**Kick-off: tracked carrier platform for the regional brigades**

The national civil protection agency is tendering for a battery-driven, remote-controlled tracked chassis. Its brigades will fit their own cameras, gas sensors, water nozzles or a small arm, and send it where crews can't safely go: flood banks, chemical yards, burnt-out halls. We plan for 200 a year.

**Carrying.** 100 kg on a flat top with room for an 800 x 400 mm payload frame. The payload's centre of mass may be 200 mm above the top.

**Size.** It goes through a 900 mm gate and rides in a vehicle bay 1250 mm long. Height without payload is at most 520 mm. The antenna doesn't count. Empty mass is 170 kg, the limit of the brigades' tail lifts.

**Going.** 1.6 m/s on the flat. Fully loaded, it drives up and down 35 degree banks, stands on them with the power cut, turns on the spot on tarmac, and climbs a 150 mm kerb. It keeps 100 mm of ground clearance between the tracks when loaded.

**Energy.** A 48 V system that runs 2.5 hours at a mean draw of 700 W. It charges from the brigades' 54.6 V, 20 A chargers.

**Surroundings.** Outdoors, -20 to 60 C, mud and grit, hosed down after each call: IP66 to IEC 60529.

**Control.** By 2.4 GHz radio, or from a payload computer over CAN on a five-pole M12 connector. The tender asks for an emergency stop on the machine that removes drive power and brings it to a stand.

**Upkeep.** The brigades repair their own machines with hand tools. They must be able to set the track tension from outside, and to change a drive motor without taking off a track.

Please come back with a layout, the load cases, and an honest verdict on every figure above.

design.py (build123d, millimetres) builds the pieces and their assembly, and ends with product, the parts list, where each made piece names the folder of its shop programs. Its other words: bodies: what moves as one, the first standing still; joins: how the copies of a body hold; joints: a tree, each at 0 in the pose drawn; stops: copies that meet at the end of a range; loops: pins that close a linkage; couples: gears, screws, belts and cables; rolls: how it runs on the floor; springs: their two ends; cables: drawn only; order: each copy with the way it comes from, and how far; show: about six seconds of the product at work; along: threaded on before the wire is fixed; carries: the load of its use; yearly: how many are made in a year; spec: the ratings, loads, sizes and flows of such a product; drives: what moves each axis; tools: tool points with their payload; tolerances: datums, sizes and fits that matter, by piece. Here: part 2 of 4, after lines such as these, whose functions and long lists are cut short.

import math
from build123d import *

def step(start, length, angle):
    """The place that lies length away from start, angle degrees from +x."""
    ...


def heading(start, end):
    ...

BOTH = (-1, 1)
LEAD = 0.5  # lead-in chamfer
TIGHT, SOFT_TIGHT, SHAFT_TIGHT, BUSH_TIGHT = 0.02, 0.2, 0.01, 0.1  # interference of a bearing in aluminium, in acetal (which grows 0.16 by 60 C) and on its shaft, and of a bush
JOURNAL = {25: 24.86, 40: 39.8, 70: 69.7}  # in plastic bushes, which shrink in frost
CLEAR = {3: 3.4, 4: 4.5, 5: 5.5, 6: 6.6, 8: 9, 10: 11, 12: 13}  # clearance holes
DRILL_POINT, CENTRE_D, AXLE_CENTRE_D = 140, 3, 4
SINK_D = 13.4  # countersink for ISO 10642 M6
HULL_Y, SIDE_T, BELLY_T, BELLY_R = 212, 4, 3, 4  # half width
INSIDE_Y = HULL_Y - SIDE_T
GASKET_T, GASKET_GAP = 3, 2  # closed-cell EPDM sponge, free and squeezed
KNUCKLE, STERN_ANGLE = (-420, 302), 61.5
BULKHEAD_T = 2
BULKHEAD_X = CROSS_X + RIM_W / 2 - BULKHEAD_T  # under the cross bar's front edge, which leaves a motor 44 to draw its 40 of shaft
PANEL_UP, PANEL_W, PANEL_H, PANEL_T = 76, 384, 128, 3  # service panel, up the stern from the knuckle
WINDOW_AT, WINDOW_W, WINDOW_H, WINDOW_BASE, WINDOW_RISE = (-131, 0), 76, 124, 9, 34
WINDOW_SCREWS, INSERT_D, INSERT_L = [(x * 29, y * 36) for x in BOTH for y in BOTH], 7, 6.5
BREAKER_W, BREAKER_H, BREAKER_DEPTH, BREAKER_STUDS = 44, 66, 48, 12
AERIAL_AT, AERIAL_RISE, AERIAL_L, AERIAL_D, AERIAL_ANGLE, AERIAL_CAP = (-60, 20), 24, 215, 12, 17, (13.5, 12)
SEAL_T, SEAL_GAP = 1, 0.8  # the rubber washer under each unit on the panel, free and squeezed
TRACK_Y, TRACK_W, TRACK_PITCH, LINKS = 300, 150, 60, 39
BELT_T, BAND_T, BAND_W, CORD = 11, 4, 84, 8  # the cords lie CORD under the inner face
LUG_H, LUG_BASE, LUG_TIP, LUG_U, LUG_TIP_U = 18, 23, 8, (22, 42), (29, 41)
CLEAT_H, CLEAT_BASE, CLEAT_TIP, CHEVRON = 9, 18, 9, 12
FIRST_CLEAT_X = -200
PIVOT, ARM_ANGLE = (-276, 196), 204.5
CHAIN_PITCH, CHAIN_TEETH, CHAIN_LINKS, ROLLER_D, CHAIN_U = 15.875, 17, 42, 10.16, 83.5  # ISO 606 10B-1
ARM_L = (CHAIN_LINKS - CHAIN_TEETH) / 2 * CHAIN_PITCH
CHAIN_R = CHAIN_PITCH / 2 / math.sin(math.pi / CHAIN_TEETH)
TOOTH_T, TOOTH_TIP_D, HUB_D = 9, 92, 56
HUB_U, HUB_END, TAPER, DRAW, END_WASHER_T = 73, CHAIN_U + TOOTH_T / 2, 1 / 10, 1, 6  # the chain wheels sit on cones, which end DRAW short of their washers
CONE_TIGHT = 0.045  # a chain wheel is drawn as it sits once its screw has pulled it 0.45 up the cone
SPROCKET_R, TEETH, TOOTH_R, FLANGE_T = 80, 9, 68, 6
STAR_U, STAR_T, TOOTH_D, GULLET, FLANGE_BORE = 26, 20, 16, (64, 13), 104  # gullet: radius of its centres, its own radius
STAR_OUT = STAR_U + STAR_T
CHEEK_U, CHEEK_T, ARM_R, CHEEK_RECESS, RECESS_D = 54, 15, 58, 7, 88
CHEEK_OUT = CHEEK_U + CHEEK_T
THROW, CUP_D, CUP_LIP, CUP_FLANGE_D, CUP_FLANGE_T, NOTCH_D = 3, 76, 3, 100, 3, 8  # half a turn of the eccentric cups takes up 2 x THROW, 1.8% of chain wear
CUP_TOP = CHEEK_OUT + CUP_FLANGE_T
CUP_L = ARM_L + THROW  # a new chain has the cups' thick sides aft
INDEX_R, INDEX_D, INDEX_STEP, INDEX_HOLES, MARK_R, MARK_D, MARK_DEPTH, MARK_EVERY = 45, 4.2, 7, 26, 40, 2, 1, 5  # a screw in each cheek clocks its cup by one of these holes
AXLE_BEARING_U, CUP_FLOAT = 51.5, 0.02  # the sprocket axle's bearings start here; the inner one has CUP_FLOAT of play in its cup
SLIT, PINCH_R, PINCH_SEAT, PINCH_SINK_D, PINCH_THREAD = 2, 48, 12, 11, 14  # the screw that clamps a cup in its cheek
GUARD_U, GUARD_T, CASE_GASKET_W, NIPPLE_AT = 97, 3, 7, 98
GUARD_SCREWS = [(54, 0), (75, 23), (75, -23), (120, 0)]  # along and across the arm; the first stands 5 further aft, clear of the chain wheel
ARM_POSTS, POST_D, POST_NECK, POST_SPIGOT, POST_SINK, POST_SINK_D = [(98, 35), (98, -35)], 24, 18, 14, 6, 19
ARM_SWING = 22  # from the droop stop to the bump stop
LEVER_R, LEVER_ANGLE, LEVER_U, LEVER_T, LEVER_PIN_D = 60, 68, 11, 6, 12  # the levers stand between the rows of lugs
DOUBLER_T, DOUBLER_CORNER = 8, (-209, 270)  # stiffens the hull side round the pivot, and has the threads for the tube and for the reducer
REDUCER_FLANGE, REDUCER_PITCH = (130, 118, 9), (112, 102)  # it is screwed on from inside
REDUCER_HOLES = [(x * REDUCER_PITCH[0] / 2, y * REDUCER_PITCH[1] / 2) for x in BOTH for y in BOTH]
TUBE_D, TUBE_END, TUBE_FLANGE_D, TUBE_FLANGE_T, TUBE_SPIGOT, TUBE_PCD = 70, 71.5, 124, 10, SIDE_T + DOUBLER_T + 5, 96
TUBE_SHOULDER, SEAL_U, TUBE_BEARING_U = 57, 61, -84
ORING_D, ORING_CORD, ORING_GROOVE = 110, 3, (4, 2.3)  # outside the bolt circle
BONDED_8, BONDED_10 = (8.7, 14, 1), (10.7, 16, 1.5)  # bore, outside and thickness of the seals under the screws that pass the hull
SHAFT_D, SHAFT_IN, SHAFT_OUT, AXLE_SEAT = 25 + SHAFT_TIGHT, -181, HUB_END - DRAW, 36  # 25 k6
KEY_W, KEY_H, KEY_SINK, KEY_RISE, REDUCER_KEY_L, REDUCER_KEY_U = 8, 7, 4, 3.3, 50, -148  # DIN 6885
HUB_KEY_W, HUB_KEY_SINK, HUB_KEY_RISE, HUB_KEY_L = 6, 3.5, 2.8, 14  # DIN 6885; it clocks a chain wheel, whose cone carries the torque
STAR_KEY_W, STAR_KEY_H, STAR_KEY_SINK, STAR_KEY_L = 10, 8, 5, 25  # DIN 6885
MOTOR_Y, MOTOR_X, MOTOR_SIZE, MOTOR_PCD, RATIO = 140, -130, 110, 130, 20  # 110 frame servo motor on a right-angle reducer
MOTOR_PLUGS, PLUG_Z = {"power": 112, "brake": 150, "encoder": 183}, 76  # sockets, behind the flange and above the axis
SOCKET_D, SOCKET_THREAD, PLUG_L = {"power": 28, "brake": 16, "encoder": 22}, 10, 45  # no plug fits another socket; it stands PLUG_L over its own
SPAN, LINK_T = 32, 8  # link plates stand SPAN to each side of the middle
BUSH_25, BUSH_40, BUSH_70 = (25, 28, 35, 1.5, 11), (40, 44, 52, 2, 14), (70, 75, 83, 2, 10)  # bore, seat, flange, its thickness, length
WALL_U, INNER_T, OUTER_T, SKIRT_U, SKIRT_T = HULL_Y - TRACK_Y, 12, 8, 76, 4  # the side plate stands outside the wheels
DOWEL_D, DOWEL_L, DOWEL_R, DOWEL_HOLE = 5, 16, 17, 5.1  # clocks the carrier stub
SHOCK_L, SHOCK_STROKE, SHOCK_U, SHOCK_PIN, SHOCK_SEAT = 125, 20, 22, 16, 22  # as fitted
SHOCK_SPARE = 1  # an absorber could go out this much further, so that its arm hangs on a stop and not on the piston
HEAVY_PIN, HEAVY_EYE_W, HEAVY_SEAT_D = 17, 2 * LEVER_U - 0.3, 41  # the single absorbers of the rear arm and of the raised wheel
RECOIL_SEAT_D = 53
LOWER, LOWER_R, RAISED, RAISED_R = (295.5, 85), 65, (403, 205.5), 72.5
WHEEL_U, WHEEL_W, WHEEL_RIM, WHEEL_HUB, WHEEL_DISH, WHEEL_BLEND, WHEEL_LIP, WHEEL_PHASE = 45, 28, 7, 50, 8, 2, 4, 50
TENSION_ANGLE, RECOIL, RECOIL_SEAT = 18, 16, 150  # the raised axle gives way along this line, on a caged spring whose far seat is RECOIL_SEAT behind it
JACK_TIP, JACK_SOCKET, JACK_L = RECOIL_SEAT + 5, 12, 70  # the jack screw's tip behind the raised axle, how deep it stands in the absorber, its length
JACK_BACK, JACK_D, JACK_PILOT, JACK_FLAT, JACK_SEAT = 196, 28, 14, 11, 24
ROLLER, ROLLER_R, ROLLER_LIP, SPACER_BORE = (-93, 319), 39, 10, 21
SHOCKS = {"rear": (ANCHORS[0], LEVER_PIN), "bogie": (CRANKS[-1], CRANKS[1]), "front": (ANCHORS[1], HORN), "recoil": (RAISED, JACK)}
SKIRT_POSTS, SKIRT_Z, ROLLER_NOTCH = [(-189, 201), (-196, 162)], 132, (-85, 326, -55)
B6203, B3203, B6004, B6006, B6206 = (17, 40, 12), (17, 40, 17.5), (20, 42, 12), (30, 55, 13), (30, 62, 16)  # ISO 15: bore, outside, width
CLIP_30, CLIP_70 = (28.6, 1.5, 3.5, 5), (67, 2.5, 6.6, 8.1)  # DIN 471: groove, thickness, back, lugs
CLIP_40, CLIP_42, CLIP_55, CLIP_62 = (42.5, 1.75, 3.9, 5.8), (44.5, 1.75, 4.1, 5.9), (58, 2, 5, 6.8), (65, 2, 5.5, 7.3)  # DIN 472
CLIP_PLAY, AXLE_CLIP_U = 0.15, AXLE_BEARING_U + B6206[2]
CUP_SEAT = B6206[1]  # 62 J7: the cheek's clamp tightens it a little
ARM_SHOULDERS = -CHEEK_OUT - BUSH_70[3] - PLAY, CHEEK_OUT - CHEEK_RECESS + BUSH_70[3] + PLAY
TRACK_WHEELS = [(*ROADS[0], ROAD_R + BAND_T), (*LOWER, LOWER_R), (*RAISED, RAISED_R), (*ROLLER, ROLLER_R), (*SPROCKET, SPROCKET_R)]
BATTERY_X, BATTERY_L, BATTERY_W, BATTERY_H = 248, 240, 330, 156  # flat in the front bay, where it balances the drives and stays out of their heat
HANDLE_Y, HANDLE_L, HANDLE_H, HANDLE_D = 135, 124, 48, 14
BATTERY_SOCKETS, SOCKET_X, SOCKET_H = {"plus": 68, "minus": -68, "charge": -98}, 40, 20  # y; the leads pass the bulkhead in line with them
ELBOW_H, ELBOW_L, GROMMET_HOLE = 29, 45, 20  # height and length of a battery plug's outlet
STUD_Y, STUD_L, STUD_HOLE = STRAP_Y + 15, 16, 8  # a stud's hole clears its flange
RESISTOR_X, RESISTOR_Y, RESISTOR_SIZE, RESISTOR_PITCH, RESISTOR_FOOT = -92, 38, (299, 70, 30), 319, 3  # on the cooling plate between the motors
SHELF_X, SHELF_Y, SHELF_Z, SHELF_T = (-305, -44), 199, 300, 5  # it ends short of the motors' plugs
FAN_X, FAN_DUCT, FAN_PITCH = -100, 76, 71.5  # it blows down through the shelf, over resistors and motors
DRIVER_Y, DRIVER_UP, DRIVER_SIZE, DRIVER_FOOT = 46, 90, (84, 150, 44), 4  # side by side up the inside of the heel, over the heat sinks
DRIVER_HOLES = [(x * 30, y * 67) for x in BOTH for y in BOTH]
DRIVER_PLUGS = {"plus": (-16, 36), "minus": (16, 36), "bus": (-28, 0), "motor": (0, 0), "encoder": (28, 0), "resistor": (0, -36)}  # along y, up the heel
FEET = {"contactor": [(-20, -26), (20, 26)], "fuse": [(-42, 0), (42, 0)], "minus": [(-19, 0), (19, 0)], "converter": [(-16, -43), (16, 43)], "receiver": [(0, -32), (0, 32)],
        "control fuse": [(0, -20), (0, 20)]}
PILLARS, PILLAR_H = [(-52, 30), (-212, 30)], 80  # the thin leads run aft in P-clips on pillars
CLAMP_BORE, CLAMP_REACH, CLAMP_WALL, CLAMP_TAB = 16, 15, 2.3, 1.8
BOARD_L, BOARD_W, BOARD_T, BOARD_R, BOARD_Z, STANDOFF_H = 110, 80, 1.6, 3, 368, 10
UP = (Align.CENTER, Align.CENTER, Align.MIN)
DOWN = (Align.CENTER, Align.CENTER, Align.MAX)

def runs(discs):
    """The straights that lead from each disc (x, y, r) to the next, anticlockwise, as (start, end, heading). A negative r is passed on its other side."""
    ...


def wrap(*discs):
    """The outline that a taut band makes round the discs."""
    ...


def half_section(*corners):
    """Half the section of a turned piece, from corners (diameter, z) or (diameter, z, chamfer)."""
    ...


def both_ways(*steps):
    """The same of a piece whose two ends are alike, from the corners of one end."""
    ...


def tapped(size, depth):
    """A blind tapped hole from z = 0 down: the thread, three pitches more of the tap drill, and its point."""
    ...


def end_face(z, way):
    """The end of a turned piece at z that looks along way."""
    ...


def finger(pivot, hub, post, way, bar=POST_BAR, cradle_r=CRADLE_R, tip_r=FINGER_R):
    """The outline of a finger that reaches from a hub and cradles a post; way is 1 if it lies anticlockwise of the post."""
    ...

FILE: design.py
def make_jack_post():
    """Shut in between the carrier plates. Its screw pushes the whole recoil absorber forward, until the track has 900 N of tension; head and lock nut stand free under the carrier's pivot"""
    end = SPAN + LINK_T - 1
    with BuildPart() as post:
        revolve(both_ways((JACK_D, SPAN - 0.1, LEAD), (JACK_PILOT, SPAN - 0.1), (JACK_PILOT, end, LEAD), (0, end)), Axis.Z)
        with Locations(Plane.YZ.offset(JACK_FLAT)):
            Box(2 * JACK_D, JACK_SEAT, JACK_D, align=(Align.CENTER, Align.CENTER, Align.MIN), mode=Mode.SUBTRACT)  # seat of the lock nut
            Hole(10 / 2)
    return post.part


# Rear arm and drive

def tube_section():
    """Pilot and flange on the hull, the rear arm's journal with its circlip, and inside the seats of the seal and of the shaft's bearings; z = u."""
    journal, seat, start = JOURNAL[TUBE_D], B6006[1], WALL_U - TUBE_SPIGOT
    shoulder, clip = ARM_SHOULDERS
    groove, inner_groove = clip + CLIP_70[1] + CLIP_PLAY, TUBE_BEARING_U - CLIP_55[1] - 2 * CLIP_PLAY
    return half_section((seat, start, 1), (TUBE_D - 0.03, start, LEAD), (TUBE_D - 0.03, WALL_U), (TUBE_FLANGE_D, WALL_U, LEAD), (TUBE_FLANGE_D, WALL_U + TUBE_FLANGE_T, LEAD),
                        (80, WALL_U + TUBE_FLANGE_T), (80, shoulder, LEAD), (journal, shoulder), (journal, clip), (CLIP_70[0], clip), (CLIP_70[0], groove), (journal, groove),
                        (journal, TUBE_END, 1), (47, TUBE_END, 1), (47, TUBE_SHOULDER), (seat, TUBE_SHOULDER), (seat, TUBE_BEARING_U - CLIP_PLAY), (CLIP_55[0], TUBE_BEARING_U - CLIP_PLAY),
                        (CLIP_55[0], inner_groove), (seat, inner_groove))


def make_pivot_tube():
    """The rear arm swings on its outside and the drive shaft turns in it"""
    with BuildPart() as tube:
        revolve(tube_section(), Axis.Z)
        with BuildSketch(Plane.XY.offset(WALL_U)):
            Circle((ORING_D + ORING_CORD + ORING_GROOVE[0]) / 2)
            Circle((ORING_D + ORING_CORD - ORING_GROOVE[0]) / 2, mode=Mode.SUBTRACT)
        extrude(amount=ORING_GROOVE[1], mode=Mode.SUBTRACT)
        with Locations((0, 0, WALL_U + TUBE_FLANGE_T)), PolarLocations(TUBE_PCD / 2, 6):
            Hole(BONDED_8[0] / 2)
    return tube.part


SHAFT_SEAT, SHAFT_SHOULDERS = B6006[0] + SHAFT_TIGHT, (TUBE_BEARING_U + B6006[2], TUBE_SHOULDER - B6006[2])
STAR_KEY_U, HUB_KEY_U, HUB_KEY_FLOOR = STAR_OUT - 0.2 - STAR_KEY_L, SHAFT_OUT - 1.5 - HUB_KEY_L, B6006[0] / 2 - HUB_KEY_SINK  # a chain wheel's key lies in a closed keyway, out of the end washer's reach


def clip_groove(u, way):
    """The corners of a circlip's groove in a bearing seat, from u on."""
    far = u + way * (CLIP_30[1] + CLIP_PLAY)
    return [(SHAFT_SEAT, u), (CLIP_30[0], u), (CLIP_30[0], far), (SHAFT_SEAT, far)][::way]


def cone(u):
    """The diameter of a chain wheel's seat."""
    return SHAFT_SEAT - TAPER * (u - HUB_U)


CONE_END = [(SHAFT_SEAT, HUB_U), (cone(SHAFT_OUT), SHAFT_OUT, LEAD), (0, SHAFT_OUT)]


def keyway(floor, start, end, width):
    """A round-ended keyway on the +X side of a shaft."""
    with BuildPart(mode=Mode.PRIVATE) as way:
        with BuildSketch(Plane.YZ.offset(floor)), Locations((0, (start + end) / 2)):
            SlotOverall(end - start, width, rotation=90)
        extrude(amount=width)
    return way.part


def wheel_fixing():
    """The keyway and the thread in a shaft's cone."""
    return [keyway(HUB_KEY_FLOOR, HUB_KEY_U, HUB_KEY_U + HUB_KEY_L, HUB_KEY_W), Pos(0, 0, SHAFT_OUT) * tapped(10, 21)]


def make_drive_shaft():
    seat, (inner, outer) = SHAFT_SEAT, SHAFT_SHOULDERS
    with BuildPart() as shaft:
        revolve(half_section((0, SHAFT_IN), (SHAFT_D, SHAFT_IN, 1), (SHAFT_D, WALL_U - TUBE_SPIGOT), (seat, WALL_U - TUBE_SPIGOT, 1), (seat, inner), (36, inner, LEAD), (36, outer, LEAD), (seat, outer),
                             *CONE_END), Axis.Z)
        with Locations(end_face(SHAFT_IN, 1)):
            Cone(CENTRE_D / 2, 0, CENTRE_D / 2 / math.tan(math.radians(30)), align=(Align.CENTER, Align.CENTER, Align.MIN), mode=Mode.SUBTRACT)  # centre for grinding
        add(wheel_fixing(), mode=Mode.SUBTRACT)
        add(keyway(SHAFT_D / 2 - KEY_SINK, REDUCER_KEY_U - REDUCER_KEY_L / 2, REDUCER_KEY_U + REDUCER_KEY_L / 2, KEY_W), mode=Mode.SUBTRACT)
    return shaft.part


def make_sprocket_axle():
    seat, start = AXLE_SEAT - 0.04, -HUB_U - 1
    with BuildPart() as axle:
        revolve(half_section((0, start), (SHAFT_SEAT, start, LEAD), *clip_groove(-AXLE_CLIP_U, -1), (SHAFT_SEAT, -STAR_OUT + 0.2), (seat, -STAR_OUT + 0.2, LEAD), (seat, -STAR_U), (44, -STAR_U, LEAD),
                             (44, STAR_U, LEAD), (seat, STAR_U), (seat, STAR_OUT - 0.2, LEAD), (SHAFT_SEAT, STAR_OUT - 0.2), *clip_groove(AXLE_CLIP_U, 1), *CONE_END), Axis.Z)
        add(wheel_fixing(), mode=Mode.SUBTRACT)
        for k in BOTH:
            add(keyway(AXLE_SEAT / 2 - STAR_KEY_SINK, *sorted([k * STAR_KEY_U, k * (STAR_OUT + STAR_KEY_W)]), STAR_KEY_W), mode=Mode.SUBTRACT)
    return axle.part


def tooth_gap():
    """The ISO 606 gap on +X: roller seat, flanks, and out past the tips."""
    seat, flank, half = 0.505 * ROLLER_D, 0.12 * ROLLER_D * (CHAIN_TEETH + 2), 70 - 45 / CHAIN_TEETH
    centre = step((CHAIN_R, 0), seat + flank, 180 - half)
    root, middle, tip = (step(centre, flank, turn - half) for turn in (0, 10, 20))
    low = [(x, -y) for x, y in (root, middle, tip)]
    return Face(Wire([Edge.make_three_point_arc(root, (CHAIN_R - seat, 0), low[0]), Edge.make_three_point_arc(*low), Edge.make_line(low[2], tip), Edge.make_three_point_arc(tip, middle, root)]))


def make_chain_wheel():
    """Its M10 screw draws it onto a 1:10 cone with 25 kN, where it grips with 250 N m, more than the drive's peak; z = u"""
    low, root = HUB_END - TOOTH_T, TOOTH_TIP_D - 12
    with BuildPart() as wheel:
        revolve(half_section((cone(HUB_U) - CONE_TIGHT, HUB_U, LEAD), (HUB_D, HUB_U, LEAD), (HUB_D, low), (root, low), (TOOTH_TIP_D, low + 1.5), (TOOTH_TIP_D, HUB_END - 1.5), (root, HUB_END),
                             (cone(HUB_END) - CONE_TIGHT, HUB_END)), Axis.Z)
        with BuildSketch(Plane.XY.offset(HUB_U)):
            with PolarLocations(0, CHAIN_TEETH):
                add(tooth_gap())
            Rectangle(B6006[0] / 2 + HUB_KEY_RISE, HUB_KEY_W, align=(Align.MIN, Align.CENTER))
        extrude(amount=HUB_END - HUB_U, mode=Mode.SUBTRACT)
    return wheel.part


def make_end_washer():
    """Countersunk for the ISO 10642 M10 that draws a chain wheel up"""
    sink = 2.24 * 10
    with BuildPart() as washer:
        revolve(half_section((CLEAR[10], 0), (40, 0), (40, END_WASHER_T, LEAD), (sink, END_WASHER_T), (CLEAR[10], END_WASHER_T - (sink - CLEAR[10]) / 2)), Axis.Z)
    return washer.part


def arm_outline(radius):
    """X runs from the pivot to the sprocket."""
    return wrap((0, 0, radius), (CUP_L, 0, radius))


INDEX_SCREW = CUP_L - INDEX_R, 0
PINCH = Plane((CUP_L + PINCH_R, 0, CHEEK_T / 2), (1, 0, 0), (0, -1, 0)).location  # in the slit, looking at the screw's head


def cup_clamp():
    """What is cut from a cheek so that it clamps its bearing cup: the slit, and the hole and the open seat of the screw across it."""
    with BuildPart(mode=Mode.PRIVATE) as cut:
        with Locations((CUP_L, 0)):
            Box(2 * ARM_R, SLIT, CHEEK_T, align=(Align.MIN, Align.CENTER, Align.MIN))
        with Locations(PINCH):
            Cylinder(CLEAR[6] / 2, PINCH_SEAT, align=UP)
            with Locations((0, 0, PINCH_SEAT)):
                Cylinder(PINCH_SINK_D / 2, ARM_R, align=UP)
                Box(ARM_R, PINCH_SINK_D, ARM_R, align=(Align.MIN, Align.CENTER, Align.MIN))
            with Locations((0, 0, -SLIT / 2)):
                add(tapped(6, PINCH_THREAD))
    return cut.part


def seat_mouths(cheek):
    return cheek.edges().filter_by(GeomType.CIRCLE).filter_by(lambda e: min(abs(2 * e.radius - d) for d in (CUP_D, BUSH_70[1])) < 0.01)


def make_outer_cheek():
    """It is also the back of the chain case; all seats are cut from its outer face"""
    with BuildPart() as cheek:
        with BuildSketch():
            add(arm_outline(ARM_R))
        extrude(amount=CHEEK_T)
        with Locations((0, 0, CHEEK_T)):
            CounterBoreHole(BUSH_70[1] / 2, RECESS_D / 2, CHEEK_RECESS)
            with Locations((CUP_L, 0)):
                Hole(CUP_D / 2)
            with Locations(*ARM_POSTS):
                CounterBoreHole(POST_SPIGOT / 2, POST_SINK_D / 2, POST_SINK)
            with Locations(*GUARD_SCREWS):
                Hole(6 / 2)
            with Locations(INDEX_SCREW):
                Hole(4 / 2)
        chamfer(seat_mouths(cheek).filter_by(lambda e: e.center().Z > CHEEK_T / 2), LEAD)
        add(cup_clamp(), mode=Mode.SUBTRACT)
    return cheek.part


def inner_cheek_plan():
    """One finger rests under the lower side plate post and takes the track's pull; the other meets the upper post at the end of the lift."""
    with BuildSketch(mode=Mode.PRIVATE) as plan:
        add(arm_outline(ARM_R))
        for post, way, lift in ((SKIRT_POSTS[1], -1, 0), (SKIRT_POSTS[0], 1, ARM_SWING)):
            add(finger((0, 0), ARM_R - 6, step((0, 0), math.dist(PIVOT, post), heading(PIVOT, post) - ARM_ANGLE + lift), way))
        with Locations((CUP_L / 2, 0)):
            SlotOverall(84, 30, mode=Mode.SUBTRACT)
        for spots, d in (([(0, 0)], BUSH_70[1]), ([(CUP_L, 0)], CUP_D), (ARM_POSTS, POST_SPIGOT), ([INDEX_SCREW], 4)):
            with Locations(*spots):
                Circle(d / 2, mode=Mode.SUBTRACT)
    return plan.sketch


def make_inner_cheek():
    """Alike on both faces, so that it serves both sides"""
    with BuildPart() as cheek:
        extrude(inner_cheek_plan(), amount=CHEEK_T)
        chamfer(seat_mouths(cheek), LEAD)
        add(cup_clamp(), mode=Mode.SUBTRACT)
    return cheek.part


def cup_section():
    """A bearing cup before its seat is bored; z = u."""
    start, body = AXLE_BEARING_U - CUP_LIP, CUP_D - 0.04
    return half_section((0, start), (body, start, LEAD), (body, CHEEK_OUT), (CUP_FLANGE_D, CHEEK_OUT), (CUP_FLANGE_D, CUP_TOP, LEAD), (0, CUP_TOP))


def cup_holes(hand):
    """Diameters and places in a cup's flange: the row of index holes, which runs one way round from the thin side, the marks to count them by, and the notches for a hook spanner."""
    angles = [180 + hand * k * INDEX_STEP for k in range(INDEX_HOLES)]
    return {INDEX_D: [step((0, 0), INDEX_R, a) for a in angles], MARK_D: [step((0, 0), MARK_R, a) for a in angles[::MARK_EVERY]],
            NOTCH_D: [step((0, 0), CUP_FLANGE_D / 2, hand * a) for a in (45, 90, 135)]}


def bearing_cup(seat, hand):
    """Its seat lies off centre, and turning it tensions the chain. The rows of an arm's two cups mirror each other, so that with the same hole under both screws the axle lies square."""
    with BuildPart() as cup:
        revolve(cup_section(), Axis.Z)
        with Locations((-THROW, 0)):
            add(Solid.revolve(half_section((0, 0), (seat[0][0], 0), *seat, (seat[-1][0], CUP_TOP - LEAD), (seat[-1][0] + 2 * LEAD, CUP_TOP), (0, CUP_TOP)), 360, Axis.Z), mode=Mode.SUBTRACT)
        for d, spots in cup_holes(hand).items():
            with Locations(*[(*spot, CUP_TOP) for spot in spots]):
                Hole(d / 2, MARK_DEPTH if d == MARK_D else CUP_FLANGE_T)
    return cup.part


def make_bearing_cup():
    """The outer one: it holds its bearing between a lip and a circlip, and so locates the sprocket axle"""
    lip, groove = CUP_SEAT - 2 * CUP_LIP, AXLE_CLIP_U + CLIP_62[1] + CLIP_PLAY
    return bearing_cup([(lip, AXLE_BEARING_U), (CUP_SEAT, AXLE_BEARING_U), (CUP_SEAT, AXLE_CLIP_U), (CLIP_62[0], AXLE_CLIP_U), (CLIP_62[0], groove), (CUP_SEAT, groove)], 1)


def make_floating_cup():
    """The inner one: its bearing finds its own place in a plain bore, with 3 to spare for the thickness of the cheeks"""
    return bearing_cup([(B6206[1] + CUP_FLOAT, AXLE_BEARING_U)], -1)


def make_arm_bush():
    return flanged_bush(*BUSH_70)


def make_arm_post():
    neck, pilot, end = POST_NECK - 0.1, POST_SPIGOT - 0.06, CHEEK_OUT - POST_SINK - 1
    steps = [(POST_D, LEVER_U, LEAD), (neck, LEVER_U), (neck, CHEEK_U - 0.3, 0.3), (pilot, CHEEK_U - 0.3), (pilot, end, LEAD), (0, end)]
    with BuildPart() as post:
        revolve(both_ways(*steps), Axis.Z)
        with Locations(*[end_face(k * end, k) for k in BOTH]):
            add(tapped(10, 22), mode=Mode.SUBTRACT)
    return post.part


def make_shock_lever():
    """Rings the pivot tube and is clamped on the arm's posts; X runs along the arm."""
    pin = step((0, 0), LEVER_R, LEVER_ANGLE - ARM_ANGLE)
    with BuildPart() as lever:
        with BuildSketch():
            add(wrap((0, -5, 45), (*pin, 11), (*ARM_POSTS[1], 17), (*ARM_POSTS[0], 17)))  # thin below, where a road wheel comes up
            Circle(TUBE_D / 2 + 1, mode=Mode.SUBTRACT)
            with Locations((68, 0)):
                Circle(18, mode=Mode.SUBTRACT)
            with Locations(pin):
                Circle(LEVER_PIN_D / 2, mode=Mode.SUBTRACT)
            with Locations(*ARM_POSTS):
                Circle(POST_NECK / 2 + 0.1, mode=Mode.SUBTRACT)
        extrude(amount=LEVER_T)
    return lever.part


def make_lever_pin():
    """Tapped through; the heads of its two screws keep it in the levers."""
    end = LEVER_U + LEVER_T + 0.1
    with BuildPart() as pin:
        revolve(both_ways((LEVER_PIN_D - 0.06, end, 0.3), (8, end)), Axis.Z)
    return pin.part


def make_chain_guard():
    with BuildPart() as guard:
        with BuildSketch():
            add(arm_outline(ARM_R))
            with Locations(*GUARD_SCREWS):
                Circle(CLEAR[6] / 2, mode=Mode.SUBTRACT)
        extrude(amount=GUARD_T)
    return guard.part


GUARD_RIM_W = GUARD_U - CHEEK_OUT - GASKET_GAP
NIPPLE = Plane((NIPPLE_AT, -ARM_R, 0), (-1, 0, 0), (0, -1, 0)).location  # its head leans forward


def make_guard_rim():
    """Welded round the guard, it closes the chain's case, which holds grease, and carries the guard's ends on the cheek."""
    with BuildPart() as rim:
        with BuildSketch():
            add(arm_outline(ARM_R))
            add(arm_outline(ARM_R - GUARD_T), mode=Mode.SUBTRACT)
        extrude(amount=GUARD_RIM_W / 2, both=True)
        with Locations(NIPPLE):
            Hole(6 / 2, 2 * GUARD_T)
    return rim.part


def make_case_gasket():
    with BuildPart() as gasket:
        with BuildSketch():
            add(arm_outline(ARM_R))
            add(arm_outline(ARM_R - CASE_GASKET_W), mode=Mode.SUBTRACT)
        extrude(amount=GASKET_T)
    return gasket.part


def make_track_sprocket():
    """One of a pair: its round teeth drive one row of the track's lugs. Their pitch is 2% more than the track's, so that they enter without load"""
    with BuildPart() as sprocket:
        with BuildSketch():
            add(wrap(*[disc for k in range(TEETH) for disc in ((*step((0, 0), TOOTH_R, k * 360 / TEETH), TOOTH_D / 2), (*step((0, 0), GULLET[0], (k + 0.5) * 360 / TEETH), -GULLET[1]))]))
            Circle(AXLE_SEAT / 2, mode=Mode.SUBTRACT)
            Rectangle(AXLE_SEAT / 2 + KEY_RISE, STAR_KEY_W, align=(Align.MIN, Align.CENTER), mode=Mode.SUBTRACT)
            with PolarLocations(TOOTH_R, TEETH):
                Circle(6 / 2, mode=Mode.SUBTRACT)
        extrude(amount=STAR_T)
    return sprocket.part


def make_sprocket_flange():
    """Rolls on the track outside its lugs, and keeps it on the teeth."""
    with BuildPart() as flange:
        with BuildSketch():
            Circle(SPROCKET_R)
            Circle(FLANGE_BORE / 2, mode=Mode.SUBTRACT)
        extrude(amount=FLANGE_T)
        with Locations((0, 0, FLANGE_T)), PolarLocations(TOOTH_R, TEETH):
            CounterSinkHole(CLEAR[6] / 2, SINK_D / 2, counter_sink_angle=90)
    return flange.part


def make_sprocket_collar():
    """Holds a sprocket and its key on the axle, and bears on the inner ring only. Faced to suit the sprocket's plate"""
    length = AXLE_BEARING_U - STAR_OUT
    with BuildPart() as collar:
        revolve(half_section((SHAFT_SEAT + 0.1, 0), (46, 0), (46, 4, LEAD), (38, 4), (38, length, 0.3), (SHAFT_SEAT + 0.1, length, 0.3)), Axis.Z)
    return collar.part


# Track

def track_line(depth):
    """The outline that lies depth outside the track's inner face."""
    return wrap(*[(x, z, r + depth) for x, z, r in TRACK_WHEELS])


def link_places():
    """One place for each link, on the cords: X along the track, Y toward its inside."""
    cords = track_line(CORD).outer_wire()
    ground = runs([(x, z, r + CORD) for x, z, r in TRACK_WHEELS])[0][0][1]
    first = cords.param_at_point(Vector(FIRST_CLEAT_X, ground))
    ahead = 1 if cords.tangent_at(first).X > 0 else -1
    spots = [(first + ahead * k / LINKS) % 1 for k in range(LINKS)]
    return [Plane(cords.position_at(t), cords.tangent_at(t) * ahead, (0, 0, 1)).location for t in spots]


def cleat():
    """A bar across the tread whose middle steps forward; it starts inside the belt."""
    face, half = CORD - BELT_T, TRACK_W / 2
    rows = [(-half, 0, 5), (-half + 8, 0, CLEAT_H), (-36, 0, CLEAT_H), (-16, CHEVRON, CLEAT_H)]
    sections = []
    for z, shift, height in rows + [(-z, shift, height) for z, shift, height in rows[::-1]]:
        tip, root = CLEAT_BASE - (CLEAT_BASE - CLEAT_TIP) * height / CLEAT_H, CLEAT_BASE + (CLEAT_BASE - CLEAT_TIP) * 6 / CLEAT_H
        sections.append(Wire.make_polygon([(shift + x / 2, y, z) for x, y in ((-root, face + 6), (-tip, face - height), (tip, face - height), (root, face + 6))]))
    return Solid.make_loft(sections, ruled=True)


def lug(way):
    """A guide lug, which the sprocket's teeth also drive; it starts inside the band."""
    face, sunk = CORD + BAND_T, 2
    root = LUG_BASE + (LUG_BASE - LUG_TIP) * sunk / LUG_H
    return Solid.make_loft([Wire.make_polygon([(x * length / 2, y, way * u) for x, u in ((-1, inner), (1, inner), (1, outer), (-1, outer))])
                            for y, length, inner, outer in ((face - sunk, root, *LUG_U), (face + LUG_H, LUG_TIP, *LUG_TIP_U))], ruled=True)


def make_track():
    """Drawn as it lies on its wheels. Its aramid cords are left out"""
    with BuildPart() as track:
        for depth, width in ((0, TRACK_W), (-BAND_T, BAND_W)):
            with BuildSketch():
                add(track_line(BELT_T))
                add(track_line(depth), mode=Mode.SUBTRACT)
            extrude(amount=width / 2, both=True)
        with Locations(*link_places()):
            add([cleat(), lug(-1), lug(1)])
    return track.part


# Standard parts

def socket_screw(d, length, head, key, top):
    """A screw with a hexagon socket; head is the corners of its section, from the shank up."""
    with BuildPart() as screw:
        revolve(half_section((0, -length), (d, -length, 0.1 * d), *head, (0, top)), Axis.Z)
        with BuildSketch(Plane.XY.offset(top)):
            RegularPolygon(key / 2, 6, major_radius=False)
        extrude(amount=-0.4 * d, mode=Mode.SUBTRACT)
    return screw.part


def cap_screw(d, length):  # ISO 4762
    head, key = {3: (5.5, 2.5), 4: (7, 3), 5: (8.5, 4), 6: (10, 5), 8: (13, 6), 10: (16, 8)}[d]
    return socket_screw(d, length, [(d, 0), (head, 0), (head, d, 0.09 * d)], key, d)


def button_screw(d, length):  # ISO 7380
    head, key = {4: (7.6, 2.5), 5: (9.5, 3), 6: (10.5, 4), 8: (14, 5), 10: (17.5, 6)}[d]
    top = 0.55 * d
    return socket_screw(d, length, [(d, 0), (head, 0), (head, 0.15 * top), (0.9 * head, 0.42 * top), (0.72 * head, 0.76 * top), (1.25 * key, top)], key, top)


def countersunk_screw(d, length):  # ISO 10642
    return socket_screw(d, length, [(d, -0.62 * d), (2.24 * d, 0)], 0.625 * d, 0)


def hexagon(d, height):
    """The chamfered hexagon of a nut or a bolt's head."""
    flats = {4: 7, 6: 10, 8: 13, 10: 16, 12: 18}[d]
    with BuildPart(mode=Mode.PRIVATE) as block:
        with BuildSketch():
            RegularPolygon(flats / 2, 6, major_radius=False)
        extrude(amount=height)
        revolve(half_section((0, 0), (0.98 * flats, 0), (1.18 * flats, 0.06 * flats), (1.18 * flats, height - 0.06 * flats), (0.98 * flats, height), (0, height)), Axis.Z, mode=Mode.INTERSECT)
    return block.part


def hex_bolt(d, length):  # ISO 4017
    with BuildPart() as bolt:
        add(hexagon(d, {8: 5.3, 10: 6.4, 12: 7.5}[d]))
        revolve(half_section((0, -length), (d, -length, 0.6), (d, 0), (0, 0)), Axis.Z)
    return bolt.part


def nut(d, insert=0):  # ISO 4032, or ISO 7040 with the height of its insert
    height = {4: 3.2, 6: 5.2, 8: 6.8, 10: 8.4, 12: 10.8}[d]
    with BuildPart() as piece:
        add(hexagon(d, height))
        if insert:
            revolve(half_section((0, height), (1.41 * d, height), (1.41 * d, height + insert, 0.1 * d), (0, height + insert)), Axis.Z)
        Cylinder(d / 2, 4 * d, mode=Mode.SUBTRACT)
    return piece.part


def ring(bore, outside, height):
    """A washer or a spacer; also a bonded seal as it is drawn up, ring and lip in one"""
    with BuildPart() as piece:
        revolve(half_section((bore, 0), (outside, 0), (outside, height), (bore, height)), Axis.Z)
    return piece.part


def inner_ring(bore, outside, width):
    land = bore + 0.32 * (outside - bore)
    with BuildPart() as piece:
        revolve(half_section((bore, 0, 0.3), (land, 0), (land, width), (bore, width, 0.3)), Axis.Z)
    return piece.part


def outer_ring(bore, outside, width):
    """With its seals, which lie a little below its faces."""
    lip, land = bore + 0.32 * (outside - bore) + 0.2, outside - 0.28 * (outside - bore)
    with BuildPart() as piece:
        revolve(half_section((lip, 0.5), (land, 0.5), (land, 0), (outside, 0, 0.3), (outside, width, 0.3), (land, width), (land, width - 0.5), (lip, width - 0.5)), Axis.Z)
    return piece.part


def flanged_bush(bore, housing, flange, thickness, length):
    seat, end = housing + BUSH_TIGHT, thickness - length
    with BuildPart() as bush:
        revolve(half_section((bore, end), (seat, end, LEAD), (seat, 0), (flange, 0), (flange, thickness), (bore, thickness, LEAD)), Axis.Z)
    return bush.part


def circlip(groove, thickness, back, lugs, way):
    """Sprung into its groove: way is 1 on a shaft and -1 in a bore. It thins toward its lugs."""
    r = groove / 2
    with BuildPart() as clip:
        with BuildSketch():
            with Locations((0, way * 0.2 * back)):
                Circle(r + 0.8 * back if way > 0 else r + lugs)
                if way < 0:
                    Circle(r - 0.8 * back, mode=Mode.SUBTRACT)
            with Locations((0, -r)):
                Rectangle(3 * lugs, 2 * lugs)
            Circle(r + lugs * (way > 0), mode=Mode.INTERSECT)
            if way > 0:
                Circle(r, mode=Mode.SUBTRACT)
            Rectangle(lugs, 2 * groove, align=(Align.CENTER, Align.MAX), mode=Mode.SUBTRACT)
            with Locations(*[(k * lugs, -math.sqrt((r + way * 0.55 * lugs) ** 2 - lugs ** 2)) for k in BOTH]):
                Circle(0.19 * lugs, mode=Mode.SUBTRACT)
        extrude(amount=thickness)
    return clip.part


def key(width, height, length, round_ends):
    """DIN 6885 key along z from 0, standing on x = 0; the first end is rounded first."""
    with BuildPart() as piece:
        with BuildSketch(Plane.YZ) as plan:
            Rectangle(width, length, align=(Align.CENTER, Align.MIN))
            if round_ends:
                fillet(plan.vertices().sort_by(Axis.Y)[:2 * round_ends], width / 2 - 0.01)
        extrude(amount=height)
    return piece.part


def make_shaft_seal():
    """30 x 47 x 7 with a dust lip; the air side is at z = 0."""
    with BuildPart() as seal:
        revolve(half_section((33, 0), (47.08, 0, 0.6), (47.08, 7, 0.6), (42.5, 7), (42.5, 2), (34.5, 2), (34.5, 6.6), (33, 6.6), (30, 5), (32.8, 1.6), (30, 0.7), (30, 0.3)), Axis.Z)
    return seal.part


def make_o_ring():
    with BuildPart() as o_ring:
        Torus((ORING_D + ORING_CORD) / 2, ORING_CORD / 2)
    return o_ring.part


def make_grommet():
    with BuildPart() as grommet:
        revolve(half_section((15, 2, 1), (25, 2, 1), (25, 0), (GROMMET_HOLE, 0), (GROMMET_HOLE, -BULKHEAD_T), (22, -BULKHEAD_T), (19, -BULKHEAD_T - 3), (15, -BULKHEAD_T - 3)), Axis.Z)
    return grommet.part


def make_dowel():  # ISO 2338, m6
    d = DOWEL_D + SHAFT_TIGHT
    with BuildPart() as dowel:
        revolve(half_section((0, 0), (d, 0, LEAD), (d, DOWEL_L, LEAD), (0, DOWEL_L)), Axis.Z)
    return dowel.part


def make_weld_stud():  # ISO 13918 PT M6, as it stands after welding
    with BuildPart() as stud:
        revolve(half_section((0, 0), (7.5, 0), (7.5, 1, 0.25), (6, 1), (6, STUD_L, 0.6), (0, STUD_L)), Axis.Z)
    return stud.part


GREASE_NIPPLE_D = 6  # thread, major diameter
GREASE_NIPPLE_DEEP = 5.5  # length of the thread
GREASE_NIPPLE_AF = 9  # hexagon, across flats
GREASE_NIPPLE_BODY = 8  # height of the hexagon
GREASE_NIPPLE_ANGLE = 45  # the head's lean from the thread's axis
GREASE_NIPPLE_Z = 4.5  # height at which the head's axis leaves the thread's
GREASE_NIPPLE_OUT = 5.0  # along the head's axis to its foot
GREASE_NIPPLE_HEAD = 6.5  # diameter of the head's bead, which the coupler grips


def make_grease_nipple_nipple():
    lean = math.radians(GREASE_NIPPLE_ANGLE)
    along = (math.sin(lean), 0, math.cos(lean))
    with BuildPart() as nipple:
        Cylinder(GREASE_NIPPLE_D / 2, GREASE_NIPPLE_DEEP, align=(Align.CENTER, Align.CENTER, Align.MAX))
        chamfer(nipple.edges().group_by(Axis.Z)[0], 0.6)
        with BuildSketch():
            RegularPolygon(GREASE_NIPPLE_AF / 2, 6, major_radius=False, rotation=30)  # a flat faces +x
        extrude(amount=GREASE_NIPPLE_BODY)
        with BuildSketch(Plane(origin=(0, 0, GREASE_NIPPLE_Z), x_dir=(along[2], 0, -along[0]), z_dir=(0, -1, 0))):  # half the head
            f = GREASE_NIPPLE_OUT
            Polygon((0, 0), (3, 0), (3, f), (2.45, f + 1.4), (2.45, f + 2.8), (GREASE_NIPPLE_HEAD / 2, f + 3.8), (GREASE_NIPPLE_HEAD / 2, f + 4.9), (1.6, f + 7.5), (0, f + 7.5), align=None)
        revolve(axis=Axis((0, 0, GREASE_NIPPLE_Z), along))
        with Locations(Plane(origin=(0, 0, GREASE_NIPPLE_Z), x_dir=(along[2], 0, -along[0]), z_dir=along).offset(GREASE_NIPPLE_OUT + 7.5)):
            Cylinder(1, 1, mode=Mode.SUBTRACT)
            with Locations((0, 0, -0.9)):
                Sphere(0.9)  # the ball that closes it
        with Locations((0, 0, -GREASE_NIPPLE_DEEP)):
            Cylinder(1.25, GREASE_NIPPLE_DEEP + GREASE_NIPPLE_Z, align=(Align.CENTER, Align.CENTER, Align.MIN), mode=Mode.SUBTRACT)
    return nipple.part

def make_eye_bolt():  # DIN 580 M8
    with BuildPart() as eye:
        revolve(half_section((0, -13), (8, -13, 0.8), (8, 0), (20, 0), (20, 3), (14, 6), (0, 6)), Axis.Z)
        with Locations((0, 0, 18)):
            Torus(14, 4, rotation=(0, 90, 0))
    return eye.part


def standoff(d, flats, height, stud, depth):
    with BuildPart() as piece:
        with BuildSketch():
            RegularPolygon(flats / 2, 6, major_radius=False)
        extrude(amount=height)
        Cylinder(d / 2, stud, align=DOWN)
        with Locations((0, 0, height)):
            Hole(d / 2, depth)
    return piece.part


def p_clip(bore, reach):
    """Its screw stands at the origin, and the bundle runs along Y, reach away on +X. Band and cushion are drawn in one"""
    with BuildPart() as clip:
        with BuildSketch(Plane.XZ):
            with Locations((-6, 0)):
                Rectangle(reach + 6, CLAMP_TAB, align=Align.MIN)
            with Locations((reach, bore / 2 + CLAMP_WALL)):
                Circle(bore / 2 + CLAMP_WALL)
                Circle(bore / 2, mode=Mode.SUBTRACT)
        extrude(amount=6, both=True)
        with Locations((0, 0, CLAMP_TAB)):
            Hole(5.3 / 2)
    return clip.part


def make_chain():
    """ISO 606 10B-1 round two equal wheels, the first at the origin and the second on +X."""
    straight, turn, pins = (CHAIN_LINKS - CHAIN_TEETH) / 2, 360 / CHAIN_TEETH, []
    for k in range(CHAIN_LINKS):
        far, along = divmod(k + 0.75, CHAIN_LINKS / 2)
        x, y = (along * CHAIN_PITCH, CHAIN_R) if along < straight else step((ARM_L, 0), CHAIN_R, 90 - (along - straight) * turn)
        pins.append((ARM_L - x, -y) if far else (x, y))
    links = [Location(((a[0] + b[0]) / 2, (a[1] + b[1]) / 2), heading(a, b)) for a, b in zip(pins, pins[1:] + pins[:1])]
    with BuildPart() as chain:
        for places, z, thickness in ((links[::2], 4.85, 1.8), (links[1::2], 6.75, 1.7)):
            with BuildSketch(Plane.XY.offset(z), Plane.XY.offset(-z - thickness)), Locations(*places):
                SlotCenterToCenter(CHAIN_PITCH, 14.2)
            extrude(amount=thickness)
        with Locations(*pins):
            Cylinder(ROLLER_D / 2, 9.7)
            Cylinder(5.08 / 2, 19)
    return chain.part


def shock_eye(bore, width, seat, sleeve=0):
    """An eye about Y at the origin, with its seat for the spring; the sleeve of a pair's eye reaches to the middle of the track."""
    with BuildPart(mode=Mode.PRIVATE) as eye:
        revolve(half_section((0, 0), (14, 0), (14, SHOCK_SEAT - 4), (seat, SHOCK_SEAT - 4, 1), (seat, SHOCK_SEAT), (0, SHOCK_SEAT)), Axis.Z)
        Cylinder(bore / 2 + 5, width, rotation=(90, 0, 0))
        if sleeve:
            Cylinder(bore / 2 + 2, sleeve, rotation=(-90, 0, 0), align=UP)
        Cylinder(bore / 2, 3 * SHOCK_U, rotation=(90, 0, 0), mode=Mode.SUBTRACT)
    return eye.part


PAIR_EYE, HEAVY_EYE = (SHOCK_PIN, 2 * (SPAN - SHOCK_U) - 0.3, 37, SHOCK_U - 0.1), (HEAVY_PIN, HEAVY_EYE_W, HEAVY_SEAT_D)
SHOCK_TOP, BUMPER_H = SHOCK_L - SHOCK_SEAT, 8  # the rod's spring seat, and the bump stop under it


def shock_body(eye, top, stroke):
    tube = top - BUMPER_H - stroke
    with BuildPart() as body:
        add(shock_eye(*eye))
        revolve(half_section((17, SHOCK_SEAT), (22, SHOCK_SEAT), (22, tube, 1), (8.1, tube), (8.1, tube - 6), (17, tube - 6)), Axis.Z)
    return body.part


def piston(top, stroke, spare):
    """Half the section of a piston with its rod and its bump stop."""
    crown = top - BUMPER_H - stroke - 6 - spare
    return half_section((0, crown - 6), (16.9, crown - 6), (16.9, crown), (8, crown), (8, top - BUMPER_H), (18, top - BUMPER_H, 1), (18, top), (0, top))


def shock_rod(eye):
    with BuildPart() as rod:
        add(shock_eye(*eye).mirror(Plane.XY.offset(SHOCK_L / 2)))
        revolve(piston(SHOCK_TOP, SHOCK_STROKE, SHOCK_SPARE), Axis.Z)
    return rod.part


def make_recoil_rod():
    """Its piston stands against the body's gland and so cages the spring. It ends in a socket, in which the jack screw's tip turns."""
    seat, end = RECOIL_SEAT + 4, JACK_TIP + JACK_SOCKET
    with BuildPart() as rod:
        revolve(piston(RECOIL_SEAT, RECOIL, 0), Axis.Z)
        revolve(half_section((0, RECOIL_SEAT), (RECOIL_SEAT_D, RECOIL_SEAT), (RECOIL_SEAT_D, seat, 1), (18, seat), (18, end, 1), (10.2, end, LEAD), (10.2, JACK_TIP), (0, JACK_TIP)), Axis.Z)
    return rod.part


def shock_spring(top, wire, mean, turns):
    length = top - SHOCK_SEAT - wire
    with BuildPart() as spring:
        with BuildLine():
            coil = Helix(length / turns, length, mean / 2, center=(0, 0, wire / 2))
        with BuildSketch(Plane(coil @ 0, z_dir=coil % 0)):
            Circle(wire / 2)
        sweep(path=coil, is_frenet=True)
    return spring.part


# Bought units

REDUCER_U, REDUCER_L, REDUCER_Z = WALL_U - SIDE_T - DOUBLER_T, MOTOR_X - PIVOT[0], INSIDE_Y - DOUBLER_T - MOTOR_Y
REDUCER_INPUT = Plane((REDUCER_L, 0, REDUCER_Z), (0, 1, 0), (1, 0, 0))
MOTOR_HOLES = [step((0, 0), MOTOR_PCD / 2, a) for a in range(45, 360, 90)]


def make_reducer_case():
    """The output flange lies on z = 0, the planetary stage and the motor's adapter on +X."""
    with BuildPart() as case:
        with BuildSketch():
            RectangleRounded(*REDUCER_FLANGE[:2], 8)
            with Locations(*REDUCER_HOLES):
                Circle(CLEAR[8] / 2, mode=Mode.SUBTRACT)
        extrude(amount=REDUCER_FLANGE[2])
        with BuildSketch():
            Circle(50)
        extrude(amount=2 * REDUCER_Z - 18)
        with Locations(REDUCER_INPUT):
            Cylinder(43, REDUCER_L - 20, align=DOWN)
        with BuildSketch(REDUCER_INPUT):
            RectangleRounded(MOTOR_SIZE, MOTOR_SIZE, 8)
        extrude(amount=-24)
        with Locations(REDUCER_INPUT):
            CounterBoreHole(20.1, 95 / 2, 4, REDUCER_L - 22)
            with Locations(*MOTOR_HOLES):
                Hole(8 / 2, 22)
        with Locations(end_face(0, -1)):
            CounterBoreHole(22.6, TUBE_D / 2, 6, 92)
        with BuildSketch():
            Circle(TUBE_PCD / 2 + 6)
            Circle(TUBE_PCD / 2 - 6, mode=Mode.SUBTRACT)
        extrude(amount=3, mode=Mode.SUBTRACT)  # the tips of the pivot tube's screws stand in this relief
        with Locations((0, 0, 30)):
            Cylinder(40.1, 12.2, mode=Mode.SUBTRACT)
        with Locations(REDUCER_INPUT.offset(-50)):
            Cylinder(34.1, 20.2, mode=Mode.SUBTRACT)
    return case.part


def make_reducer_output():
    """The hollow shaft with its bevel wheel."""
    with BuildPart() as hollow_shaft:
        revolve(half_section((0, 6.5), (45, 6.5), (45, 24), (80, 24), (80, 36), (45, 36), (45, 91.8), (0, 91.8)), Axis.Z)
        with BuildSketch():
            Circle(SHAFT_D / 2 + 0.01)
            Rectangle(SHAFT_D / 2 + KEY_RISE, KEY_W, align=(Align.MIN, Align.CENTER))
        extrude(amount=92, mode=Mode.SUBTRACT)
    return hollow_shaft.part


def make_reducer_input():
    """The hub for the motor's shaft with the planetary stage, in the motor's coordinates."""
    with BuildPart() as hub:
        revolve(half_section((0, 4.5), (40, 4.5), (40, 40), (68, 40), (68, 60), (40, 60), (40, REDUCER_L - 23.5), (0, REDUCER_L - 23.5)), Axis.Z)
        with BuildSketch():
            Circle(19 / 2 + 0.01)
            Rectangle(12.3, 6, align=(Align.MIN, Align.CENTER))
        extrude(amount=44, mode=Mode.SUBTRACT)
    return hub.part


def make_motor_stator():
    """The flange lies on z = 0; winding, brake and encoder follow toward -z, each with its socket on +Y."""
    with BuildPart() as case:
        with BuildSketch():
            RectangleRounded(MOTOR_SIZE, MOTOR_SIZE, 8)
        extrude(amount=-128)
        with BuildSketch(Plane.XY.offset(-12)), Locations(*[step((0, 0), MOTOR_PCD / 2 + 9, a) for a in range(45, 360, 90)]):
            Circle(18)
        extrude(amount=-116, mode=Mode.SUBTRACT)
        revolve(half_section((0, -198), (76, -198, 3), (76, -168), (104, -168, 3), (104, -128), (95, -128), (95, 3, LEAD), (0, 3)), Axis.Z)
        for name, behind in MOTOR_PLUGS.items():
            with Locations(Location((0, 0, -behind), (-90, 0, 0))):
                Cylinder(SOCKET_D[name] / 2, PLUG_Z, align=UP)
        with Locations(*MOTOR_HOLES):
            Hole(CLEAR[8] / 2, 12)
        revolve(half_section((0, -190), (12.2, -190), (12.2, -116), (56, -116), (56, -24), (20.2, -24), (20.2, 4), (0, 4)), Axis.Z, mode=Mode.SUBTRACT)
    return case.part


def make_motor_rotor():
    with BuildPart() as rotor:
        revolve(half_section((0, -188), (12, -188), (12, -115.8), (55, -115.8), (55, -24.2), (20, -24.2), (20, 4), (19, 4), (19, 40, 1), (0, 40)), Axis.Z)
        with Locations((6, 0, 8)):
            add(key(6, 6, 28, 2))
    return rotor.part


def motor_plug(d):
    """Its coupling nut, its body and its cable clamp; the socket ends at z = 0."""
    with BuildPart() as plug:
        revolve(half_section((d, -SOCKET_THREAD), (d + 5, -SOCKET_THREAD, 1), (d + 5, 8, 1), (d + 2, 8), (d + 2, 30), (d - 4, 34), (d - 4, PLUG_L, 1), (0, PLUG_L), (0, 0), (d, 0)), Axis.Z)
    return plug.part


def make_battery():
    """With two carrying handles and three shrouded sockets."""
    with BuildPart() as pack:
        with BuildSketch():
            RectangleRounded(BATTERY_L, BATTERY_W, 8)
        extrude(amount=BATTERY_H)
        with BuildSketch(*[Plane.XZ.offset(s * HANDLE_Y) for s in BOTH]), Locations((0, BATTERY_H)):
            RectangleRounded(HANDLE_L + HANDLE_D, 2 * HANDLE_H + HANDLE_D, 22)
            RectangleRounded(HANDLE_L - HANDLE_D, 2 * HANDLE_H - HANDLE_D, 22 - HANDLE_D, mode=Mode.SUBTRACT)
        extrude(amount=HANDLE_D / 2, both=True)
        with Locations(*[(SOCKET_X, y, BATTERY_H) for y in BATTERY_SOCKETS.values()]):
            Cylinder(8, SOCKET_H, align=UP)
    return pack.part


def make_battery_plug():
    """A latching elbow; its lead leaves toward -X."""
    with BuildPart() as plug:
        Cylinder(12, ELBOW_H + 10, align=UP)
        with Locations((0, 0, ELBOW_H)):
            Cylinder(8, ELBOW_L, rotation=(0, -90, 0), align=UP)
        Cylinder(8, SOCKET_H, align=UP, mode=Mode.SUBTRACT)
    return plug.part


def make_braking_resistor():
    with BuildPart() as resistor:
        Box(*RESISTOR_SIZE, align=UP)
        with BuildSketch():
            Rectangle(RESISTOR_PITCH + 16, RESISTOR_SIZE[1])
            with GridLocations(RESISTOR_PITCH, 0, 2, 1):
                Circle(STUD_HOLE / 2, mode=Mode.SUBTRACT)
        extrude(amount=RESISTOR_FOOT)
    return resistor.part


def make_servo_driver():
    """Its base is bedded in heat-conducting paste."""
    width, length, height = DRIVER_SIZE
    with BuildPart() as driver:
        Box(width, length, DRIVER_FOOT, align=UP)
        with BuildSketch():
            RectangleRounded(width, length - 36, 3)
        extrude(amount=height)
        with Locations(*[(*spot, height) for spot in DRIVER_PLUGS.values()]):
            Box(18, 18, 10, align=UP)
        with Locations(*[(*spot, DRIVER_FOOT) for spot in DRIVER_HOLES]):
            Hole(STUD_HOLE / 2)
    return driver.part


def foot_plate(unit, width):
    """The 4 mm base of a unit that two screws hold on the shelf."""
    a, b = FEET[unit]
    with BuildPart(mode=Mode.PRIVATE) as foot:
        with BuildSketch():
            add(wrap((*a, width / 2), (*b, width / 2)))
            with Locations(a, b):
                Circle(CLEAR[4] / 2, mode=Mode.SUBTRACT)
        extrude(amount=4)
    return foot.part


def make_contactor():
    with BuildPart() as contactor:
        add(foot_plate("contactor", 14))
        Cylinder(27, 56, align=UP)
        with Locations((-13, 0, 56), (13, 0, 56), (0, -19, 56)):
            Cylinder(6, 10, align=UP)
    return contactor.part


def make_main_fuse():
    with BuildPart() as holder:
        add(foot_plate("fuse", 16))
        Box(72, 28, 22, align=UP)
        with Locations((-25, 0, 22), (25, 0, 22)):
            Cylinder(7, 10, align=UP)
    return holder.part


def make_control_fuse():
    with BuildPart() as holder:
        add(foot_plate("control fuse", 12))
        Box(16, 26, 20, align=UP)
        with Locations((0, -7, 20), (0, 7, 20)):
            Cylinder(3.5, 6, align=UP)
    return holder.part


def make_minus_post():
    with BuildPart() as post:
        add(foot_plate("minus", 12))
        Box(28, 22, 32, align=UP)
    return post.part


def make_converter():
    with BuildPart() as converter:
        add(foot_plate("converter", 20))
        Box(64, 74, 30, align=UP)
        with Locations((0, 0, 30)), GridLocations(0, 10, 1, 6):
            Box(30, 5, 16, mode=Mode.SUBTRACT)
        with Locations((0, 0, 30)), GridLocations(48, 40, 2, 2):
            Box(12, 16, 8, align=UP)
    return converter.part


def make_receiver():
    with BuildPart() as receiver:
        add(foot_plate("receiver", 12))
        Box(28, 50, 16, align=UP)
        with Locations((0, -17, 16), (0, 17, 16)):
            Cylinder(4, 6, align=UP)
    return receiver.part


def make_fan_frame():
    with BuildPart() as frame:
        with BuildSketch():
            RectangleRounded(80, 80, 4)
            Circle(FAN_DUCT / 2, mode=Mode.SUBTRACT)
            with GridLocations(FAN_PITCH, FAN_PITCH, 2, 2):
                Circle(4.3 / 2, mode=Mode.SUBTRACT)
        extrude(amount=25)
        with BuildSketch():
            Circle(17.5)
            Rectangle(78, 4)
            Rectangle(4, 78)
        extrude(amount=3)
        Cylinder(10, 20, align=UP)
    return frame.part


def make_fan_rotor():
    with BuildPart() as rotor:
        with Locations((0, 0, 4)):
            Cylinder(17.5, 19, align=UP)
        with Locations((0, 0, 13.5)), PolarLocations(26, 7):
            Box(20, 20, 1.2, rotation=(45, 0, 0))
        Cylinder(10.1, 20.1, align=UP, mode=Mode.SUBTRACT)
    return rotor.part


def make_breaker_window_frame():
    """Screwed on from inside, into blind inserts whose collars stand on the panel."""
    with BuildPart() as frame:
        with BuildSketch(Plane.XY.offset(GASKET_GAP)):
            RectangleRounded(WINDOW_W, WINDOW_H, 5)
            Rectangle(BREAKER_W, BREAKER_H, mode=Mode.SUBTRACT)
        extrude(amount=WINDOW_BASE - GASKET_GAP)
        with Locations(*WINDOW_SCREWS):
            Cylinder(INSERT_D / 2, GASKET_GAP, align=UP)
            Cylinder(4 / 2, INSERT_L, align=UP, mode=Mode.SUBTRACT)
    return frame.part


def make_breaker_window_cover():
    """Clear and crowned, with its hinge at the top and its catch at the bottom."""
    top, bottom = WINDOW_H / 2 - 12, 17 - WINDOW_H / 2
    with BuildPart() as cover:
        for wall, mode in ((0, Mode.ADD), (2.5, Mode.SUBTRACT)):
            with BuildSketch(Plane.YZ):
                with BuildLine():
                    crown = ThreePointArc((top - wall - 2, WINDOW_RISE - 6 - wall), ((top + bottom) / 2, WINDOW_RISE - wall), (bottom + wall + 2, WINDOW_RISE - 6 - wall))
                    Polyline(crown @ 1, (bottom + wall, WINDOW_BASE), (top - wall, WINDOW_BASE), crown @ 0)
                make_face()
            extrude(amount=WINDOW_W / 2 - 12 - wall, both=True, mode=mode)
        with Locations((0, bottom - 6, WINDOW_BASE)):
            Box(16, 14, 5, align=UP)
            Cylinder(4.5, 18, align=UP)
        with Locations((0, top + 2, WINDOW_BASE + 4)):
            Cylinder(4, WINDOW_W - 36, rotation=(0, 90, 0))
    return cover.part


def make_breaker():
    with BuildPart() as breaker:
        with Locations((0, 0, WINDOW_BASE)):
            Box(BREAKER_W, BREAKER_H, WINDOW_BASE + BREAKER_DEPTH, align=DOWN)
            Box(12, 8, 14, align=UP)
        with Locations(*[(k * BREAKER_STUDS, 20, -BREAKER_DEPTH) for k in BOTH]):
            Cylinder(6, 10, align=DOWN)
    return breaker.part


def panel_part(thread, depth, front):
    """A round unit in a panel hole: a threaded barrel behind z = 0, and the corners of what stands in front."""
    with BuildPart() as unit:
        revolve(half_section((0, -depth), (thread, -depth, LEAD), (thread, 0), *front), Axis.Z)
    return unit.part


def panel_nut(thread):
    with BuildPart() as piece:
        with BuildSketch(Plane.XY.offset(-PANEL_T)):
            RegularPolygon(thread / 2 + 2, 6, major_radius=False)
            Circle(thread / 2, mode=Mode.SUBTRACT)
        extrude(amount=-4)
    return piece.part


def panel_seal(thread, outside):
    with BuildPart() as washer:
        with BuildSketch(Plane.XY.offset(SEAL_GAP / 2)):
            Circle(outside / 2)
            Circle(thread / 2, mode=Mode.SUBTRACT)
        extrude(amount=SEAL_T / 2, both=True)
    return washer.part


def make_stop_button_body():
    return panel_part(22, 47, [(29.5, 0), (29.5, 11, 1), (18.3, 11), (18.3, -1), (0, -1)])


def make_stop_button_head():
    with BuildPart() as head:
        revolve(half_section((0, 4), (18, 4), (18, 20), (40, 20, 1), (40, 36), (0, 36)), Axis.Z)
        fillet(head.edges().group_by(Axis.Z)[-1].filter_by(GeomType.CIRCLE), 9)
    return head.part


def make_push_button():
    return panel_part(22, 37, [(25, 0), (25, 2.2, 1), (18, 2.2), (18, 1.5), (17, 1.5), (17, 2.5, 0.3), (0, 2.5)])


def make_can_socket():  # M12 A, 5 poles, with its sealing cap on
    return panel_part(16, 19, [(20, 0), (20, 4, LEAD), (15, 4), (15, 11, 1), (0, 11)])


def make_charge_socket():  # with its sealing cap on
    return panel_part(20, 20, [(26, 0), (26, 3), (24, 3), (24, 16, 1.5), (0, 16)])


def make_vent():
    return panel_part(12, 10, [(17, 0), (17, 6, 1.5), (0, 6)])


def make_antenna():
    """A whip with an end cap on a knuckle, set lower than the normal of the panel."""
    with BuildPart() as antenna:
        add(panel_part(16, 16, [(22, 0), (22, 5, 1), (15, 5), (15, AERIAL_RISE), (0, AERIAL_RISE)]))
        with Locations(Location((0, 0, AERIAL_RISE), (90 - STERN_ANGLE - AERIAL_ANGLE, 0, 0))):
            Sphere(9)
            Cylinder(AERIAL_D / 2, AERIAL_L, align=UP)
            with Locations((0, 0, AERIAL_L)):
                Cylinder(AERIAL_CAP[0] / 2, AERIAL_CAP[1], align=DOWN)
        fillet(antenna.edges().filter_by(GeomType.CIRCLE).sort_by(Axis.Z)[-1], 1.5)
    return antenna.part


# Places

def spot_3d(side, spot, u=0):
    return [spot[0], side * (TRACK_Y + u), spot[1]]


def spot_way(angle):
    x, z = step((0, 0), 1, angle)
    return x, 0, z


def at(side, spot, u, way=1, turn=0):
    """For a round piece on the running gear: its Z points outward (way 1) or toward the hull (-1), its X is turned from +x toward +z."""
    x, z = step((0, 0), 1, turn)
    return Plane(spot_3d(side, spot, u), (x, 0, z), (0, side * way, 0)).location


def pair(side, spot, u, turn=0):
    """Two places u from the middle of the track, each facing away from it: the inner one first."""
    return [at(side, spot, k * u, k, turn) for k in BOTH]


def upright(side, u, thickness, spot=(0, 0), turn=0, hand=1):
    """For a plate that fills u to u + thickness, with its Y up; hand -1 turns it end for end."""
    x, z = step((0, 0), 1, turn)
    start = u + thickness * (side * hand > 0)
    return Plane(spot_3d(side, spot, start), (hand * x, 0, z), (0, -hand, 0)).location


def cheeks(side, u, thickness, spot=(0, 0), turn=0, hand=1):
    """Two plates, u to each side of the middle of the track: the inner one first."""
    return [upright(side, start, thickness, spot, turn, hand) for start in (-u - thickness, u)]


def on_shock(side, unit, k=0):
    """The body's eye of a single shock absorber, or of the inner (k = -1) or the outer one of a pair."""
    x, z = step((0, 0), 1, heading(*SHOCKS[unit]))
    axis = Vector(x, 0, z)
    return Plane(spot_3d(side, SHOCKS[unit][0], k * SHOCK_U), Vector(0, -side * (k or 1), 0).cross(axis), axis).location


def on_cheeks(side):
    """The inner and the outer cheek of a rear arm."""
    return upright(side, -CHEEK_OUT, CHEEK_T, PIVOT, ARM_ANGLE), at(side, PIVOT, CHEEK_U, turn=ARM_ANGLE)


def on_rim(side):
    return upright(side, GUARD_U - GUARD_RIM_W / 2, 0, PIVOT, ARM_ANGLE)


def on_motor(side):
    return Plane((MOTOR_X, side * MOTOR_Y, PIVOT[1]), (0, -1, 0), (-1, 0, 0)).location


def on_socket(side, name):
    return Pos(MOTOR_X + MOTOR_PLUGS[name], side * MOTOR_Y, PIVOT[1] + PLUG_Z)


def on_jack(side, distance):
    """On the line of the jack screw, distance behind the raised axle."""
    x, z = step((0, 0), -1, TENSION_ANGLE)
    return Plane(spot_3d(side, step(RAISED, -distance, TENSION_ANGLE)), (0, 1, 0), (x, 0, z)).location


def on_bulkhead(y, z, lift=0):
    """On the aft face of the bulkhead: X toward -y, Y up."""
    return Plane((BULKHEAD_X - lift, y, z), (0, -1, 0), (-1, 0, 0)).location


def on_pillar(spot):
    return Location((*spot, SHELF_Z + PILLAR_H), (0, 0, -90))


def ring_of(spot, radius, count, turn=0):
    return [step(spot, radius, turn + k * 360 / count) for k in range(count)]


FRONT_BEARING_U, ROLLER_BEARING_U = WHEEL_U + WHEEL_LIP, WHEEL_U + ROLLER_LIP
BOARD_PLACE = on_bulkhead(0, BOARD_Z, STANDOFF_H)
